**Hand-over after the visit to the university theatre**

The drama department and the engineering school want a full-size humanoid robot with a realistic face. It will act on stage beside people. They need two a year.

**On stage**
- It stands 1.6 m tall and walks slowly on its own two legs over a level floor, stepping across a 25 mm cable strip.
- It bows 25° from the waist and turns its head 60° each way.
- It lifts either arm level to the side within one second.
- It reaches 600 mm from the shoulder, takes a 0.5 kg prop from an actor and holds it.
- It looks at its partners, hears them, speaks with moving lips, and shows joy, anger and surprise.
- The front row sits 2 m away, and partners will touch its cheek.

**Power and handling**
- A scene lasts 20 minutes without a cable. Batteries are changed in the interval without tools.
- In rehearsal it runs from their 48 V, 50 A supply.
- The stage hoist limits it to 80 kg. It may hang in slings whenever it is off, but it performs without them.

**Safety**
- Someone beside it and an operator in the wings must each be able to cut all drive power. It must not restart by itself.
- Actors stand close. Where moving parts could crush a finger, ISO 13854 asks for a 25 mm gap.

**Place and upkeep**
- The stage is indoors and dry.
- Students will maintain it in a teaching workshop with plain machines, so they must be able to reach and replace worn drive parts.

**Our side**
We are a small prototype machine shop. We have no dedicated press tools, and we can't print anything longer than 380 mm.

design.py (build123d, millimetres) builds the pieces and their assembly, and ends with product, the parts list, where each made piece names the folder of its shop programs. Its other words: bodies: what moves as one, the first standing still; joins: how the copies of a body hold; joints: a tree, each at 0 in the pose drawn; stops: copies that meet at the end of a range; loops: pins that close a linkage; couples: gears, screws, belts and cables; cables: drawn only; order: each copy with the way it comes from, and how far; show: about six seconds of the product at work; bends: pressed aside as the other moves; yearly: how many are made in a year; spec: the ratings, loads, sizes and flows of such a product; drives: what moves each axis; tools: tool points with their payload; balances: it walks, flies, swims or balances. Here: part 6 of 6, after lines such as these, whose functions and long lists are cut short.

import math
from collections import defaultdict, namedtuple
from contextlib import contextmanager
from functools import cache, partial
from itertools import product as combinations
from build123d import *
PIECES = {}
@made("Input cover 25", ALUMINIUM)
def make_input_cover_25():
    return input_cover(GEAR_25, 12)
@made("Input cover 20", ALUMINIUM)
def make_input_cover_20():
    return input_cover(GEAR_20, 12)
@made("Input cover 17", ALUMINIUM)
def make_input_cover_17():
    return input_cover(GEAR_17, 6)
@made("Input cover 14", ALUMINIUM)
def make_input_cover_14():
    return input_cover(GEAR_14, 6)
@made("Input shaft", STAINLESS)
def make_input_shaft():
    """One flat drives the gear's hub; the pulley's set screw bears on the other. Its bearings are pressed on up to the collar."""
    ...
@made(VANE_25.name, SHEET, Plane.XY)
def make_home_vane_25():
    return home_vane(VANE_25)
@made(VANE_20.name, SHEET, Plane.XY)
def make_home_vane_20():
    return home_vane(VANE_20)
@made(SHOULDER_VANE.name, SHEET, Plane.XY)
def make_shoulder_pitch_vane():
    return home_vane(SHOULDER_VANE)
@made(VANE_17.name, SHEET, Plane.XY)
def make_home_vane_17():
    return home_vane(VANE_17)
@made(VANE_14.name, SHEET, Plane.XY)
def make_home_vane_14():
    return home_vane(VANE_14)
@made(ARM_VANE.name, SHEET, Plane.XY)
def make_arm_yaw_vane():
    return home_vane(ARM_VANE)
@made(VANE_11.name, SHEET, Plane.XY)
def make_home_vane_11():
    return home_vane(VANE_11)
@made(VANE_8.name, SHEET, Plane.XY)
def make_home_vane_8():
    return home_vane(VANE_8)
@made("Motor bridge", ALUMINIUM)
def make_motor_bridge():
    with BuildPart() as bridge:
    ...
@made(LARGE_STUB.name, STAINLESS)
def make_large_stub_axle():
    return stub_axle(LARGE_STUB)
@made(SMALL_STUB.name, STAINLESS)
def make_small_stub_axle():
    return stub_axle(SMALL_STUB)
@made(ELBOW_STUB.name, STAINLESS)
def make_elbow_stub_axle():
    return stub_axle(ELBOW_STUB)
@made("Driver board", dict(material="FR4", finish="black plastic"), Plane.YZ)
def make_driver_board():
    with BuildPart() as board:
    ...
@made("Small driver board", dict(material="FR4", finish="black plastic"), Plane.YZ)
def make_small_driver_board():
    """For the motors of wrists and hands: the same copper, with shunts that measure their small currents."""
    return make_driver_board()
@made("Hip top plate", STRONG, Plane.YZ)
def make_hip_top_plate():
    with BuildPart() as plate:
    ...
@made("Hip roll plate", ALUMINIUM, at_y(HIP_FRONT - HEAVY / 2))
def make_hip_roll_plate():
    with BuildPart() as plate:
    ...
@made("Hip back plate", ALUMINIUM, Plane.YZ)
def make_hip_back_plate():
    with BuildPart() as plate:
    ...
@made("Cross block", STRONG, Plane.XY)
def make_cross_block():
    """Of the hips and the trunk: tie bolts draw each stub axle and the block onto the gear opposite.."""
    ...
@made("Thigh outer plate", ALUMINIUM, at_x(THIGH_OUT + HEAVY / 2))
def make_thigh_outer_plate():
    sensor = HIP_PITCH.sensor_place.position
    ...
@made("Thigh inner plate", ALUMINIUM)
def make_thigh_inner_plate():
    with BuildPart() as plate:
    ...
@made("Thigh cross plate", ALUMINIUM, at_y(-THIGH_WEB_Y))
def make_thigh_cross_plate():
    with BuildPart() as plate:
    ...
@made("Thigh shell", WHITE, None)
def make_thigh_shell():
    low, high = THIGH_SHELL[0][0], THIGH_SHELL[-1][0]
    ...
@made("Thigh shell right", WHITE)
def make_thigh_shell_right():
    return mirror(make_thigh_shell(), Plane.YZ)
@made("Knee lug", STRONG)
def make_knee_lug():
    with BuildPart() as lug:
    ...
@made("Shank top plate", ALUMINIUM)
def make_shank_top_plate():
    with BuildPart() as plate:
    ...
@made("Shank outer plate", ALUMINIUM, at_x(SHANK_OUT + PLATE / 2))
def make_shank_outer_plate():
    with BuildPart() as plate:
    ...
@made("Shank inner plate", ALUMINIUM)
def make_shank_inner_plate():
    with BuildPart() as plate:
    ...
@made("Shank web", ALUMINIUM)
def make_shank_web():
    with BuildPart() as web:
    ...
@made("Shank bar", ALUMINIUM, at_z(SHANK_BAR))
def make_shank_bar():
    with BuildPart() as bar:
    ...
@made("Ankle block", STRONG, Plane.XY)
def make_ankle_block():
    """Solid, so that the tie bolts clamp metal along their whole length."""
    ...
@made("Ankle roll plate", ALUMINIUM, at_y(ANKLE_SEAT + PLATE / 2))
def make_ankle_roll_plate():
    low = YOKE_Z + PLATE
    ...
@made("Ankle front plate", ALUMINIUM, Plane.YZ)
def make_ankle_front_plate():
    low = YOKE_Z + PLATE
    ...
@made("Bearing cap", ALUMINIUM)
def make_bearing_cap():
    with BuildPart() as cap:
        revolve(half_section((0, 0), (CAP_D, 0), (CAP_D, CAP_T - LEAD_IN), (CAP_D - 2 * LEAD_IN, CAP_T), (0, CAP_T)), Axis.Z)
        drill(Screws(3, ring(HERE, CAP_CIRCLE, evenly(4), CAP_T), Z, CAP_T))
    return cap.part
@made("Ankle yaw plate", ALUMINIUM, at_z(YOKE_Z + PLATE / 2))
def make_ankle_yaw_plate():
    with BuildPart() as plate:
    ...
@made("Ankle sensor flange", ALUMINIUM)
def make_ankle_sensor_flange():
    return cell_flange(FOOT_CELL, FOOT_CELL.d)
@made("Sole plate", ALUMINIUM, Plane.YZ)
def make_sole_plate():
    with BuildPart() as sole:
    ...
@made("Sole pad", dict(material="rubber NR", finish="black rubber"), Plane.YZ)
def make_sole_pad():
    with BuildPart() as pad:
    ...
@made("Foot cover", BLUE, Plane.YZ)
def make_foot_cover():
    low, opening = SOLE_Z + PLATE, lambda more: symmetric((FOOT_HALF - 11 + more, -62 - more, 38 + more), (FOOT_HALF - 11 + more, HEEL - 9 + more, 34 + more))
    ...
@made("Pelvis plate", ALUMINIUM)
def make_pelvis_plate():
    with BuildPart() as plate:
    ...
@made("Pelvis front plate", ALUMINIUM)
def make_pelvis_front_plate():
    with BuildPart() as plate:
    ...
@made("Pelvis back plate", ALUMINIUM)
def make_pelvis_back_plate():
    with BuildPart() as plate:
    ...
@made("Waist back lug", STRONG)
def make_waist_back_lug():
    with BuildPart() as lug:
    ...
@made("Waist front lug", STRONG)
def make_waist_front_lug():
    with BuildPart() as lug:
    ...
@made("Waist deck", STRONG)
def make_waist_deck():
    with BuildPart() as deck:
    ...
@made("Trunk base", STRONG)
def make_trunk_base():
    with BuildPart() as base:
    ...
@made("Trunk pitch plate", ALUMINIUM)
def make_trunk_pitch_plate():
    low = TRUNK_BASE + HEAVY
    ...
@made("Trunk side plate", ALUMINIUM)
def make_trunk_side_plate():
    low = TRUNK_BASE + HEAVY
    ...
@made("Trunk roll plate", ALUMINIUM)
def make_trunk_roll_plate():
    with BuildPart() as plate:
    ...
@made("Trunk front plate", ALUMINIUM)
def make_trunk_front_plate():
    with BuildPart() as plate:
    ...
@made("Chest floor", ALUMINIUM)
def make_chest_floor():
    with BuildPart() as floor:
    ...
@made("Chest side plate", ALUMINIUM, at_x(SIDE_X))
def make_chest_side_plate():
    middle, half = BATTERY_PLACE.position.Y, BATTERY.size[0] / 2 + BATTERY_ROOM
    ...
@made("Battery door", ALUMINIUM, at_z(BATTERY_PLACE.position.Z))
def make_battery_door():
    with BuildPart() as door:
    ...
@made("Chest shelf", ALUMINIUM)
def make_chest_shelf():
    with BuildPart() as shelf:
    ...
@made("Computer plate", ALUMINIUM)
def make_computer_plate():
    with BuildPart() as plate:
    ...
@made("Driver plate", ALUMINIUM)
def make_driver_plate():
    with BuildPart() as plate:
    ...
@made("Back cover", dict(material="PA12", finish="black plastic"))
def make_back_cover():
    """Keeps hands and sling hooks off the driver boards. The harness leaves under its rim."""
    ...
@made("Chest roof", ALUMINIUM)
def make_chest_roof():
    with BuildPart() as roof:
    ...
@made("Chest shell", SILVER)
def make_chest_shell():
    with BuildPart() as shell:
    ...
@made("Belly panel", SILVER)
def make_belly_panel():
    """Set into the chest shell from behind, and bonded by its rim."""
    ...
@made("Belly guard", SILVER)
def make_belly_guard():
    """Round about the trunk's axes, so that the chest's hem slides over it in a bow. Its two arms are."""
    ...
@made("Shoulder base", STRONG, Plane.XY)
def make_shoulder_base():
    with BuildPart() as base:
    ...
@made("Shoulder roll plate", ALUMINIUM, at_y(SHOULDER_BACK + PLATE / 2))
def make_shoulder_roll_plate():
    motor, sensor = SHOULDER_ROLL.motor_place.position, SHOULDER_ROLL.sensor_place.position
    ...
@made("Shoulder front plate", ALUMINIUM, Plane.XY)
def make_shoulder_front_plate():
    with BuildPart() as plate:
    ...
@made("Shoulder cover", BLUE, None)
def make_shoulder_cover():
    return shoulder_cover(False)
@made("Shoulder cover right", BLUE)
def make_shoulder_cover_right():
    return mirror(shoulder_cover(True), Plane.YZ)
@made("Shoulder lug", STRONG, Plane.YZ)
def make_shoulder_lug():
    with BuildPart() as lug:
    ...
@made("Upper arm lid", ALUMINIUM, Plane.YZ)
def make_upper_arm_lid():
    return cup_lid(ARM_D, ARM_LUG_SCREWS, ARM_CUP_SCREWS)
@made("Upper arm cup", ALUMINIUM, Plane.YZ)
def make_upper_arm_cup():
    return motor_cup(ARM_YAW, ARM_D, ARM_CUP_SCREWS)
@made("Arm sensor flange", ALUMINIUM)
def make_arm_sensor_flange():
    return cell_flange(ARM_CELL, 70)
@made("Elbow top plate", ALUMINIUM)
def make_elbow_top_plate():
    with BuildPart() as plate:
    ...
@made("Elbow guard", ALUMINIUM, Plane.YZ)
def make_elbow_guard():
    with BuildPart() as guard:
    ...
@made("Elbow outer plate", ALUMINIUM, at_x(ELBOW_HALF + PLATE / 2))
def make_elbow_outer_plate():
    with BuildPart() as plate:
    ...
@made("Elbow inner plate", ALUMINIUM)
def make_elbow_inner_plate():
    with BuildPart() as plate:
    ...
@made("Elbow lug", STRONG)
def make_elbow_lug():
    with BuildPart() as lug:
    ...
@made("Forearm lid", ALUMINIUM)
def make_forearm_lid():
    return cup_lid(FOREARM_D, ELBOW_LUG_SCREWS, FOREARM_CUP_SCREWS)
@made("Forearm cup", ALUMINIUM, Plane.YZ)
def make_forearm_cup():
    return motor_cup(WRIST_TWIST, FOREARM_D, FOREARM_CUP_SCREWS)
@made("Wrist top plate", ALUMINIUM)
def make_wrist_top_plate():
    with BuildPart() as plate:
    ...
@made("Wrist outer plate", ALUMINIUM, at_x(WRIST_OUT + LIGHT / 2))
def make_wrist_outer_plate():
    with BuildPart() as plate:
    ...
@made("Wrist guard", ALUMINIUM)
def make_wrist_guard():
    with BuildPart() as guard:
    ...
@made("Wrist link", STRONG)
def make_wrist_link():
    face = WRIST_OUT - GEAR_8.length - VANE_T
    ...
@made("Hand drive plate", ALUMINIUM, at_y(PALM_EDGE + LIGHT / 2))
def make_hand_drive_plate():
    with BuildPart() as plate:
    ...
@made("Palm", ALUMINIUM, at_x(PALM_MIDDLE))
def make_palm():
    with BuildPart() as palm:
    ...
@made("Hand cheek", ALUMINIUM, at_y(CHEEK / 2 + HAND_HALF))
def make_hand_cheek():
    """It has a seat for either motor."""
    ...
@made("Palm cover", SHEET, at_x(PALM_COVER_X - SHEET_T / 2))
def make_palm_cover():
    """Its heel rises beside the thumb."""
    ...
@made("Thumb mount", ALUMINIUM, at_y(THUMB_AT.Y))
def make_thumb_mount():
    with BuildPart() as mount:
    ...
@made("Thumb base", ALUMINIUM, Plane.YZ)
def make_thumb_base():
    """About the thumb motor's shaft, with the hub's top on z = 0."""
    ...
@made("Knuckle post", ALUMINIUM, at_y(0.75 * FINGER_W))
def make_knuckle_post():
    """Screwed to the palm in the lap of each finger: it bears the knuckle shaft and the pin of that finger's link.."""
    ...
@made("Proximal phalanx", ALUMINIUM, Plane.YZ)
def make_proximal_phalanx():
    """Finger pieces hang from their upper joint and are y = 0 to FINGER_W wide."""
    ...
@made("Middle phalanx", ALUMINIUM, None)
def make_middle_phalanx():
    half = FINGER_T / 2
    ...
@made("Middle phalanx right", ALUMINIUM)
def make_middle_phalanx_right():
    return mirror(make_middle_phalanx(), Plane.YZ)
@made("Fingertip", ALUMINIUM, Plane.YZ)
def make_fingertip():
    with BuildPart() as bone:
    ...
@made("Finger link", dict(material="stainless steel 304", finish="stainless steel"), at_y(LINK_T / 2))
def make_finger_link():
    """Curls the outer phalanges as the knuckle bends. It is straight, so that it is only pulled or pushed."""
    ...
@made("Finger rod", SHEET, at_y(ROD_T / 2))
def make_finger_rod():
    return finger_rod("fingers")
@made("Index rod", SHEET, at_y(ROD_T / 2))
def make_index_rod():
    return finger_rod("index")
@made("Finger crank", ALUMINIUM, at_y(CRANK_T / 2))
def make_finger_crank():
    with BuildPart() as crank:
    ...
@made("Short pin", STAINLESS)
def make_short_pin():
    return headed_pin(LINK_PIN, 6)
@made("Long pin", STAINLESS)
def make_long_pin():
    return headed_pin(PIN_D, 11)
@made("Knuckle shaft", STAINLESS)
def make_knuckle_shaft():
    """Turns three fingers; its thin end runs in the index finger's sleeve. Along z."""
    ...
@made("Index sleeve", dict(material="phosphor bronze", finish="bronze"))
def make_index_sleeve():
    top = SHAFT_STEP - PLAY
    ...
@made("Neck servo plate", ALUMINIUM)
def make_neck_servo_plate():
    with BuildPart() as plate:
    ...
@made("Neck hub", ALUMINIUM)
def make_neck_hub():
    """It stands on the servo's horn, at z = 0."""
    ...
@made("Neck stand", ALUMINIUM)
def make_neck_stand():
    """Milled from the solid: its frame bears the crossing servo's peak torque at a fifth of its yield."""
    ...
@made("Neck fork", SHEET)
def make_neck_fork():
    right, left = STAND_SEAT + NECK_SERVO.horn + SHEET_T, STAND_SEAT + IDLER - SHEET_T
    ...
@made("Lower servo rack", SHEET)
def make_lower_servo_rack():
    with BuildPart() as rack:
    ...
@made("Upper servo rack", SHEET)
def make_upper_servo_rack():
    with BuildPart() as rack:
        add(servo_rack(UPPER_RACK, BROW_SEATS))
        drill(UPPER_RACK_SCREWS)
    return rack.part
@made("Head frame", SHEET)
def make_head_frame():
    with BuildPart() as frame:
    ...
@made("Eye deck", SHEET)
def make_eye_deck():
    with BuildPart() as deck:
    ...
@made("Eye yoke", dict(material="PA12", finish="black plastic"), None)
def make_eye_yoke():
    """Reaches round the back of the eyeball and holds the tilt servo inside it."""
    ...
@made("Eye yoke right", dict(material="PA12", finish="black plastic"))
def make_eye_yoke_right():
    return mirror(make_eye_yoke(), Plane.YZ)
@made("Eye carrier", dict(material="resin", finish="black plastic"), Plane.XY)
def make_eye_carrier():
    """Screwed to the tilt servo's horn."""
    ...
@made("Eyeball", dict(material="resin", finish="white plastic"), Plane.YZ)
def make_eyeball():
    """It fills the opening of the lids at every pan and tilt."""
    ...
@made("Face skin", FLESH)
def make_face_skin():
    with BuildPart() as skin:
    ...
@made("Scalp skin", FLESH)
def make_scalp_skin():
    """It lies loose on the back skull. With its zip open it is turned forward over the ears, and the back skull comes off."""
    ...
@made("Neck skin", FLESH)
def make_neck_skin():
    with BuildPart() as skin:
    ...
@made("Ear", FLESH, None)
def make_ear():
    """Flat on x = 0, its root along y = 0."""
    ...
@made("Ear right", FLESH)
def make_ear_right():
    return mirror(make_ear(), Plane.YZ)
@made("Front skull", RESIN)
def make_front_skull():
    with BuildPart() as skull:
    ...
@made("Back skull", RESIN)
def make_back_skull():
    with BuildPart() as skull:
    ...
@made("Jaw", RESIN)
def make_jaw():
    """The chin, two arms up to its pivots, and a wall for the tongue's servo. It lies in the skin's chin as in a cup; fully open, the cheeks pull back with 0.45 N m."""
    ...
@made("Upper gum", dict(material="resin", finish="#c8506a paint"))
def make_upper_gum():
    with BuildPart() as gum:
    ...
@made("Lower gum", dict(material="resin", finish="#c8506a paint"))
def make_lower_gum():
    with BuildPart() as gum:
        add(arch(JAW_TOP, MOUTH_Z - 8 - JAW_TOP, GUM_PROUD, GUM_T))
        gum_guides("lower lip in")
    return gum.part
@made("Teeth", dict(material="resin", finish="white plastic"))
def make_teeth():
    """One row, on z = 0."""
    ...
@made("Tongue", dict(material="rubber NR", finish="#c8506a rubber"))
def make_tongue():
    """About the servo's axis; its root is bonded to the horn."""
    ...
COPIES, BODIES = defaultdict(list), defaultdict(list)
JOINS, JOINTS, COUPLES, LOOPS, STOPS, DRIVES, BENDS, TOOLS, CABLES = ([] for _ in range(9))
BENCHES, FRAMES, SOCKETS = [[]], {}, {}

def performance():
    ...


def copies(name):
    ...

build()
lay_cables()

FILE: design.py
if __name__ == "__main__":
    assembly = Compound(children=[
        *copies("Input cover 25"),  # Input cover 25
        *copies("Input cover 20"),  # Input cover 20
        *copies("Input cover 17"),  # Input cover 17
        *copies("Input cover 14"),  # Input cover 14
        *copies("Input shaft"),  # Input shaft
        *copies("Home vane 25"),  # Home vane 25
        *copies("Home vane 20"),  # Home vane 20
        *copies("Shoulder pitch vane"),  # Shoulder pitch vane
        *copies("Home vane 17"),  # Home vane 17
        *copies("Home vane 14"),  # Home vane 14
        *copies("Arm yaw vane"),  # Arm yaw vane
        *copies("Home vane 11"),  # Home vane 11
        *copies("Home vane 8"),  # Home vane 8
        *copies("Motor bridge"),  # Motor bridge
        *copies("Large stub axle"),  # Large stub axle
        *copies("Small stub axle"),  # Small stub axle
        *copies("Elbow stub axle"),  # Elbow stub axle
        *copies("Driver board"),  # Driver board
        *copies("Small driver board"),  # Small driver board
        *copies("Hip top plate"),  # Hip top plate
        *copies("Hip roll plate"),  # Hip roll plate
        *copies("Hip back plate"),  # Hip back plate
        *copies("Cross block"),  # Cross block
        *copies("Thigh outer plate"),  # Thigh outer plate
        *copies("Thigh inner plate"),  # Thigh inner plate
        *copies("Thigh cross plate"),  # Thigh cross plate
        *copies("Thigh shell"),  # Thigh shell
        *copies("Thigh shell right"),  # Thigh shell right
        *copies("Knee lug"),  # Knee lug
        *copies("Shank top plate"),  # Shank top plate
        *copies("Shank outer plate"),  # Shank outer plate
        *copies("Shank inner plate"),  # Shank inner plate
        *copies("Shank web"),  # Shank web
        *copies("Shank bar"),  # Shank bar
        *copies("Ankle block"),  # Ankle block
        *copies("Ankle roll plate"),  # Ankle roll plate
        *copies("Ankle front plate"),  # Ankle front plate
        *copies("Bearing cap"),  # Bearing cap
        *copies("Ankle yaw plate"),  # Ankle yaw plate
        *copies("Ankle sensor flange"),  # Ankle sensor flange
        *copies("Sole plate"),  # Sole plate
        *copies("Sole pad"),  # Sole pad
        *copies("Foot cover"),  # Foot cover
        *copies("Pelvis plate"),  # Pelvis plate
        *copies("Pelvis front plate"),  # Pelvis front plate
        *copies("Pelvis back plate"),  # Pelvis back plate
        *copies("Waist back lug"),  # Waist back lug
        *copies("Waist front lug"),  # Waist front lug
        *copies("Waist deck"),  # Waist deck
        *copies("Trunk base"),  # Trunk base
        *copies("Trunk pitch plate"),  # Trunk pitch plate
        *copies("Trunk side plate"),  # Trunk side plate
        *copies("Trunk roll plate"),  # Trunk roll plate
        *copies("Trunk front plate"),  # Trunk front plate
        *copies("Chest floor"),  # Chest floor
        *copies("Chest side plate"),  # Chest side plate
        *copies("Battery door"),  # Battery door
        *copies("Chest shelf"),  # Chest shelf
        *copies("Computer plate"),  # Computer plate
        *copies("Driver plate"),  # Driver plate
        *copies("Back cover"),  # Back cover
        *copies("Chest roof"),  # Chest roof
        *copies("Chest shell"),  # Chest shell
        *copies("Belly panel"),  # Belly panel
        *copies("Belly guard"),  # Belly guard
        *copies("Shoulder base"),  # Shoulder base
        *copies("Shoulder roll plate"),  # Shoulder roll plate
        *copies("Shoulder front plate"),  # Shoulder front plate
        *copies("Shoulder cover"),  # Shoulder cover
        *copies("Shoulder cover right"),  # Shoulder cover right
        *copies("Shoulder lug"),  # Shoulder lug
        *copies("Upper arm lid"),  # Upper arm lid
        *copies("Upper arm cup"),  # Upper arm cup
        *copies("Arm sensor flange"),  # Arm sensor flange
        *copies("Elbow top plate"),  # Elbow top plate
        *copies("Elbow guard"),  # Elbow guard
        *copies("Elbow outer plate"),  # Elbow outer plate
        *copies("Elbow inner plate"),  # Elbow inner plate
        *copies("Elbow lug"),  # Elbow lug
        *copies("Forearm lid"),  # Forearm lid
        *copies("Forearm cup"),  # Forearm cup
        *copies("Wrist top plate"),  # Wrist top plate
        *copies("Wrist outer plate"),  # Wrist outer plate
        *copies("Wrist guard"),  # Wrist guard
        *copies("Wrist link"),  # Wrist link
        *copies("Hand drive plate"),  # Hand drive plate
        *copies("Palm"),  # Palm
        *copies("Hand cheek"),  # Hand cheek
        *copies("Palm cover"),  # Palm cover
        *copies("Thumb mount"),  # Thumb mount
        *copies("Thumb base"),  # Thumb base
        *copies("Knuckle post"),  # Knuckle post
        *copies("Proximal phalanx"),  # Proximal phalanx
        *copies("Middle phalanx"),  # Middle phalanx
        *copies("Middle phalanx right"),  # Middle phalanx right
        *copies("Fingertip"),  # Fingertip
        *copies("Finger link"),  # Finger link
        *copies("Finger rod"),  # Finger rod
        *copies("Index rod"),  # Index rod
        *copies("Finger crank"),  # Finger crank
        *copies("Short pin"),  # Short pin
        *copies("Long pin"),  # Long pin
        *copies("Knuckle shaft"),  # Knuckle shaft
        *copies("Index sleeve"),  # Index sleeve
        *copies("Neck servo plate"),  # Neck servo plate
        *copies("Neck hub"),  # Neck hub
        *copies("Neck stand"),  # Neck stand
        *copies("Neck fork"),  # Neck fork
        *copies("Lower servo rack"),  # Lower servo rack
        *copies("Upper servo rack"),  # Upper servo rack
        *copies("Head frame"),  # Head frame
        *copies("Eye deck"),  # Eye deck
        *copies("Eye yoke"),  # Eye yoke
        *copies("Eye yoke right"),  # Eye yoke right
        *copies("Eye carrier"),  # Eye carrier
        *copies("Eyeball"),  # Eyeball
        *copies("Face skin"),  # Face skin
        *copies("Scalp skin"),  # Scalp skin
        *copies("Neck skin"),  # Neck skin
        *copies("Ear"),  # Ear
        *copies("Ear right"),  # Ear right
        *copies("Front skull"),  # Front skull
        *copies("Back skull"),  # Back skull
        *copies("Jaw"),  # Jaw
        *copies("Upper gum"),  # Upper gum
        *copies("Lower gum"),  # Lower gum
        *copies("Teeth"),  # Teeth
        *copies("Tongue"),  # Tongue
        *copies("Ankle force sensor"),  # Ankle force sensor
        *copies("Arm force sensor"),  # Arm force sensor
        *copies("Battery pack"),  # Battery pack
        *copies("Bearing 6800 inner ring"),  # Bearing 6800 inner ring
        *copies("Bearing 6800 outer ring"),  # Bearing 6800 outer ring
        *copies("Bearing 6803 inner ring"),  # Bearing 6803 inner ring
        *copies("Bearing 6803 outer ring"),  # Bearing 6803 outer ring
        *copies("Bearing 6806 inner ring"),  # Bearing 6806 inner ring
        *copies("Bearing 6806 outer ring"),  # Bearing 6806 outer ring
        *copies("Bearing F688 inner ring"),  # Bearing F688 inner ring
        *copies("Bearing F688 outer ring"),  # Bearing F688 outer ring
        *copies("Belt 110 at 28"),  # Belt 110 at 28
        *copies("Belt 138 at 42"),  # Belt 138 at 42
        *copies("Belt 186 at 48"),  # Belt 186 at 48
        *copies("Belt 192 at 51"),  # Belt 192 at 51
        *copies("Belt 204 at 57"),  # Belt 204 at 57
        *copies("Belt 210 at 60"),  # Belt 210 at 60
        *copies("Belt 225 at 68"),  # Belt 225 at 68
        *copies("Belt 240 at 75"),  # Belt 240 at 75
        *copies("Belt 252 at 82"),  # Belt 252 at 82
        *copies("Belt 258 at 85"),  # Belt 258 at 85
        *copies("Belt 282 at 96"),  # Belt 282 at 96
        *copies("Belt 387 at 150"),  # Belt 387 at 150
        *copies("Belt idler"),  # Belt idler
        *copies("Board spacer"),  # Board spacer
        *copies("Brake chopper"),  # Brake chopper
        *copies("Button nut"),  # Button nut
        *copies("Button screw M3x10"),  # Button screw M3x10
        *copies("Button screw M3x12"),  # Button screw M3x12
        *copies("Button screw M3x14"),  # Button screw M3x14
        *copies("Button screw M3x16"),  # Button screw M3x16
        *copies("Button screw M3x20"),  # Button screw M3x20
        *copies("Button screw M3x22"),  # Button screw M3x22
        *copies("Button screw M3x8"),  # Button screw M3x8
        *copies("Button screw M4x12"),  # Button screw M4x12
        *copies("Button screw M4x14"),  # Button screw M4x14
        *copies("Button screw M4x16"),  # Button screw M4x16
        *copies("Button screw M4x18"),  # Button screw M4x18
        *copies("Button screw M4x20"),  # Button screw M4x20
        *copies("Button screw M5x14"),  # Button screw M5x14
        *copies("Cable clip 14"),  # Cable clip 14
        *copies("Cable clip 18"),  # Cable clip 18
        *copies("Camera"),  # Camera
        *copies("Cap screw M1.6x4"),  # Cap screw M1.6x4
        *copies("Cap screw M1.6x6"),  # Cap screw M1.6x6
        *copies("Cap screw M1.6x8"),  # Cap screw M1.6x8
        *copies("Cap screw M2.5x10"),  # Cap screw M2.5x10
        *copies("Cap screw M2.5x14"),  # Cap screw M2.5x14
        *copies("Cap screw M2x12"),  # Cap screw M2x12
        *copies("Cap screw M2x14"),  # Cap screw M2x14
        *copies("Cap screw M2x25"),  # Cap screw M2x25
        *copies("Cap screw M2x4"),  # Cap screw M2x4
        *copies("Cap screw M2x5"),  # Cap screw M2x5
        *copies("Cap screw M2x8"),  # Cap screw M2x8
        *copies("Cap screw M3x10"),  # Cap screw M3x10
        *copies("Cap screw M3x12"),  # Cap screw M3x12
        *copies("Cap screw M3x14"),  # Cap screw M3x14
        *copies("Cap screw M3x16"),  # Cap screw M3x16
        *copies("Cap screw M3x18"),  # Cap screw M3x18
        *copies("Cap screw M3x25"),  # Cap screw M3x25
        *copies("Cap screw M3x30"),  # Cap screw M3x30
        *copies("Cap screw M3x45"),  # Cap screw M3x45
        *copies("Cap screw M3x5"),  # Cap screw M3x5
        *copies("Cap screw M3x8"),  # Cap screw M3x8
        *copies("Cap screw M4x12"),  # Cap screw M4x12
        *copies("Cap screw M4x14"),  # Cap screw M4x14
        *copies("Cap screw M4x16"),  # Cap screw M4x16
        *copies("Cap screw M4x18"),  # Cap screw M4x18
        *copies("Cap screw M4x20"),  # Cap screw M4x20
        *copies("Cap screw M4x25"),  # Cap screw M4x25
        *copies("Cap screw M4x55"),  # Cap screw M4x55
        *copies("Cap screw M4x60"),  # Cap screw M4x60
        *copies("Cap screw M4x75"),  # Cap screw M4x75
        *copies("Cap screw M5x12"),  # Cap screw M5x12
        *copies("Cap screw M5x20"),  # Cap screw M5x20
        *copies("Cap screw M5x80"),  # Cap screw M5x80
        *copies("Cap screw M5x90"),  # Cap screw M5x90
        *copies("Clinch nut M3"),  # Clinch nut M3
        *copies("Computer"),  # Computer
        *copies("Contactor"),  # Contactor
        *copies("Diode module"),  # Diode module
        *copies("Dowel 4x12"),  # Dowel 4x12
        *copies("Dowel 5x12"),  # Dowel 5x12

        *copies("Eye bolt"),  # Eye bolt
        *copies("Eye servo"),  # Eye servo
        *copies("Eye servo horn"),  # Eye servo horn
        *copies("Eyebrow"),  # Eyebrow
        *copies("Eyebrow right"),  # Eyebrow right
        *copies("Face servo"),  # Face servo
        *copies("Face servo horn"),  # Face servo horn
        *copies("Face servo with arm"),  # Face servo with arm
        *copies("Face servo with arm horn"),  # Face servo with arm horn
        *copies("Finger motor"),  # Finger motor
        *copies("Finger motor shaft"),  # Finger motor shaft
        *copies("Fuse block"),  # Fuse block
        *copies("Fuse holder"),  # Fuse holder
        *copies("Gear 11 flange"),  # Gear 11 flange
        *copies("Gear 11 housing"),  # Gear 11 housing
        *copies("Gear 11 wave generator with socket"),  # Gear 11 wave generator with socket
        *copies("Gear 14 flange"),  # Gear 14 flange
        *copies("Gear 14 housing"),  # Gear 14 housing
        *copies("Gear 14 wave generator with socket"),  # Gear 14 wave generator with socket
        *copies("Gear 17 flange"),  # Gear 17 flange
        *copies("Gear 17 housing"),  # Gear 17 housing
        *copies("Gear 17 wave generator with socket"),  # Gear 17 wave generator with socket
        *copies("Gear 20 flange"),  # Gear 20 flange
        *copies("Gear 20 housing 12 holes"),  # Gear 20 housing 12 holes
        *copies("Gear 20 wave generator with socket"),  # Gear 20 wave generator with socket
        *copies("Gear 25 flange"),  # Gear 25 flange
        *copies("Gear 25 housing 12 holes"),  # Gear 25 housing 12 holes
        *copies("Gear 25 wave generator with socket"),  # Gear 25 wave generator with socket
        *copies("Gear 8 flange"),  # Gear 8 flange
        *copies("Gear 8 housing"),  # Gear 8 housing
        *copies("Gear 8 wave generator with shaft"),  # Gear 8 wave generator with shaft
        *copies("Glasses"),  # Glasses
        *copies("Gyro"),  # Gyro
        *copies("Home sensor"),  # Home sensor
        *copies("Insert M4"),  # Insert M4
        *copies("Jaw servo"),  # Jaw servo
        *copies("Jaw servo horn"),  # Jaw servo horn
        *copies("Lens"),  # Lens
        *copies("Lens right"),  # Lens right
        *copies("Logic converter"),  # Logic converter
        *copies("Logic fuse module"),  # Logic fuse module
        *copies("Main switch"),  # Main switch
        *copies("Microphone"),  # Microphone
        *copies("Motor 14 W"),  # Motor 14 W
        *copies("Motor 14 W rotor"),  # Motor 14 W rotor
        *copies("Motor 150 W"),  # Motor 150 W
        *copies("Motor 150 W rotor"),  # Motor 150 W rotor
        *copies("Motor 22 W"),  # Motor 22 W
        *copies("Motor 22 W rotor"),  # Motor 22 W rotor
        *copies("Motor 40 W"),  # Motor 40 W
        *copies("Motor 40 W rotor"),  # Motor 40 W rotor
        *copies("Motor 5 W"),  # Motor 5 W
        *copies("Motor 5 W rotor"),  # Motor 5 W rotor
        *copies("Motor 60 W"),  # Motor 60 W
        *copies("Motor 60 W rotor"),  # Motor 60 W rotor
        *copies("Neck servo"),  # Neck servo
        *copies("Neck servo horn"),  # Neck servo horn
        *copies("Power inlet"),  # Power inlet
        *copies("Pulley 12 teeth"),  # Pulley 12 teeth
        *copies("Pulley 16 teeth"),  # Pulley 16 teeth
        *copies("Pulley 40 teeth"),  # Pulley 40 teeth
        *copies("Pulley 42 teeth"),  # Pulley 42 teeth
        *copies("Radio stop receiver"),  # Radio stop receiver
        *copies("Safety relay"),  # Safety relay
        *copies("Scalp zip"),  # Scalp zip
        *copies("Servo board"),  # Servo board
        *copies("Servo converter"),  # Servo converter
        *copies("Set screw M2x3"),  # Set screw M2x3
        *copies("Set screw M2x4"),  # Set screw M2x4
        *copies("Set screw M3x4"),  # Set screw M3x4
        *copies("Shoulder lamp"),  # Shoulder lamp
        *copies("Skin anchor"),  # Skin anchor
        *copies("Small home sensor"),  # Small home sensor
        *copies("Speaker"),  # Speaker
        *copies("Spring pin 3.5x12"),  # Spring pin 3.5x12
        *copies("Spring pin 3.5x14"),  # Spring pin 3.5x14
        *copies("Spring pin 3.5x16"),  # Spring pin 3.5x16
        *copies("Spring pin 3.5x18"),  # Spring pin 3.5x18
        *copies("Start button"),  # Start button
        *copies("Stop button"),  # Stop button
        *copies("Stop pin"),  # Stop pin
        *copies("Tapping screw 1.6x4"),  # Tapping screw 1.6x4
        *copies("Tapping screw 2.9x13"),  # Tapping screw 2.9x13
        *copies("Tapping screw 2.9x16"),  # Tapping screw 2.9x16
        *copies("Tapping screw 2.9x9.5"),  # Tapping screw 2.9x9.5
        *copies("Tapping screw 2x6"),  # Tapping screw 2x6
        *copies("Thumb screw M4x12"),  # Thumb screw M4x12
        *copies("Thumb screw M4x8"),  # Thumb screw M4x8
        *copies("Wig"),  # Wig
    ])

product = {
    "name": "Thomas, biped theatre robot with a lifelike face",
    "yearly": 2,
    "pieces": {name: PIECES[name].entry for name in COPIES},
    "bodies": dict(BODIES),
    "joins": JOINS,
    "joints": JOINTS,
    "couples": COUPLES,
    "loops": LOOPS,
    "stops": STOPS,
    "bends": BENDS,
    "drives": DRIVES,
    "tools": TOOLS,
    # Rails: 48 V from two NiMH packs (fused at 40 A each) or from a bench supply at the inlet (fused at 50 A). Each source reaches the contactor's
    #   terminal block through an ideal diode, so none feeds another. Nothing charges on board: the packs slide out and go on a NiMH charger, one by one.
    #   Their plugs and the inlet's lie outside, and isolate the robot.
    #   Each pack's lead and the link from its diode to the contactor are 4 mm2.
    #   Through the main switch (5 A breaker): the logic converter. Its 12 V 15 A go (2.5 mm2) to the logic fuse module: body computer 7.5 A and head computer 5 A (1 mm2),
    #   safety relay and radio stop receiver 1 A each, lamp 0.5 A. The body computer's CAN ports (2 A) feed every board's processor, encoders and home sensors
    #   through the bus leads, so that they keep count during a stop.
    #   Through the contactor and the main fuse (80 A, 10 mm2): each leg 30 A (4 mm2; it takes 15 A rated, and 44 A for the seconds of a peak), the top,
    #   middle and low board and the brake chopper 20 A each (2.5 mm2), each arm 10 A (1 mm2), the servo converter 5 A. The controller holds the sum to 80 A, and the whole draw under 50 A on the inlet alone.
    #   The chopper burns what the motors give back above 58 V; a board that is cut off from it clamps its own bus and shorts its motors.
    #   6 V 20 A (2.5 mm2): servo board, with a resettable fuse in each channel, 3 A for the neck and 1 A for the others.
    #   5 V: encoders and home sensors from their boards; cameras, gyro and force sensors from the computers' ports.
    #   Both channels of the safety relay run through the radio stop receiver and the stop button in series. The button, the operator's hand-held transmitter (not drawn)
    #   or a lost radio link drops the relay and the contactor: that cuts every motor and servo, and only the start button brings them back.
    #   There are no brakes: with its power off, the robot hangs in slings from the four eye bolts.
    # Driver boards (three bridges of 11 A, or of 1.5 A for forearm and hand; a 150 W motor takes 3.2 A rated, 11 A peak). Each motor's lead also carries its encoder and home sensor:
    #   thigh board: hip roll, hip pitch, knee. Shank board: ankle pitch, yaw, roll. Shoulder board: arm yaw, elbow, shoulder roll.
    #   Forearm board: wrist twist, pitch, roll. Hand board: thumb, index, fingers. Top board: both shoulder pitches, trunk roll.
    #   Middle board: trunk pitch, waist roll. Low board: both hip yaws, waist yaw.
    #   Motor leads end in a female XT30 and the leads that pass 48 V on begin with a male one, so neither fits the other's socket. Each home input has a pull-up to 5 V.
    # Computer-1 (body): four CAN chains to the boards, four force sensors, gyro. Computer-2 (head): cameras, microphones, speaker,
    #   and RS232 to the servo board, which drives the 23 servos of neck, eyes, jaw, tongue and face.
    "cables": CABLES,
    "order": BENCHES[0],
    "show": performance(),
    "balances": True,
    "spec": {"size": [None, None, 1600], "grams": 72000, "volts": 48},
}
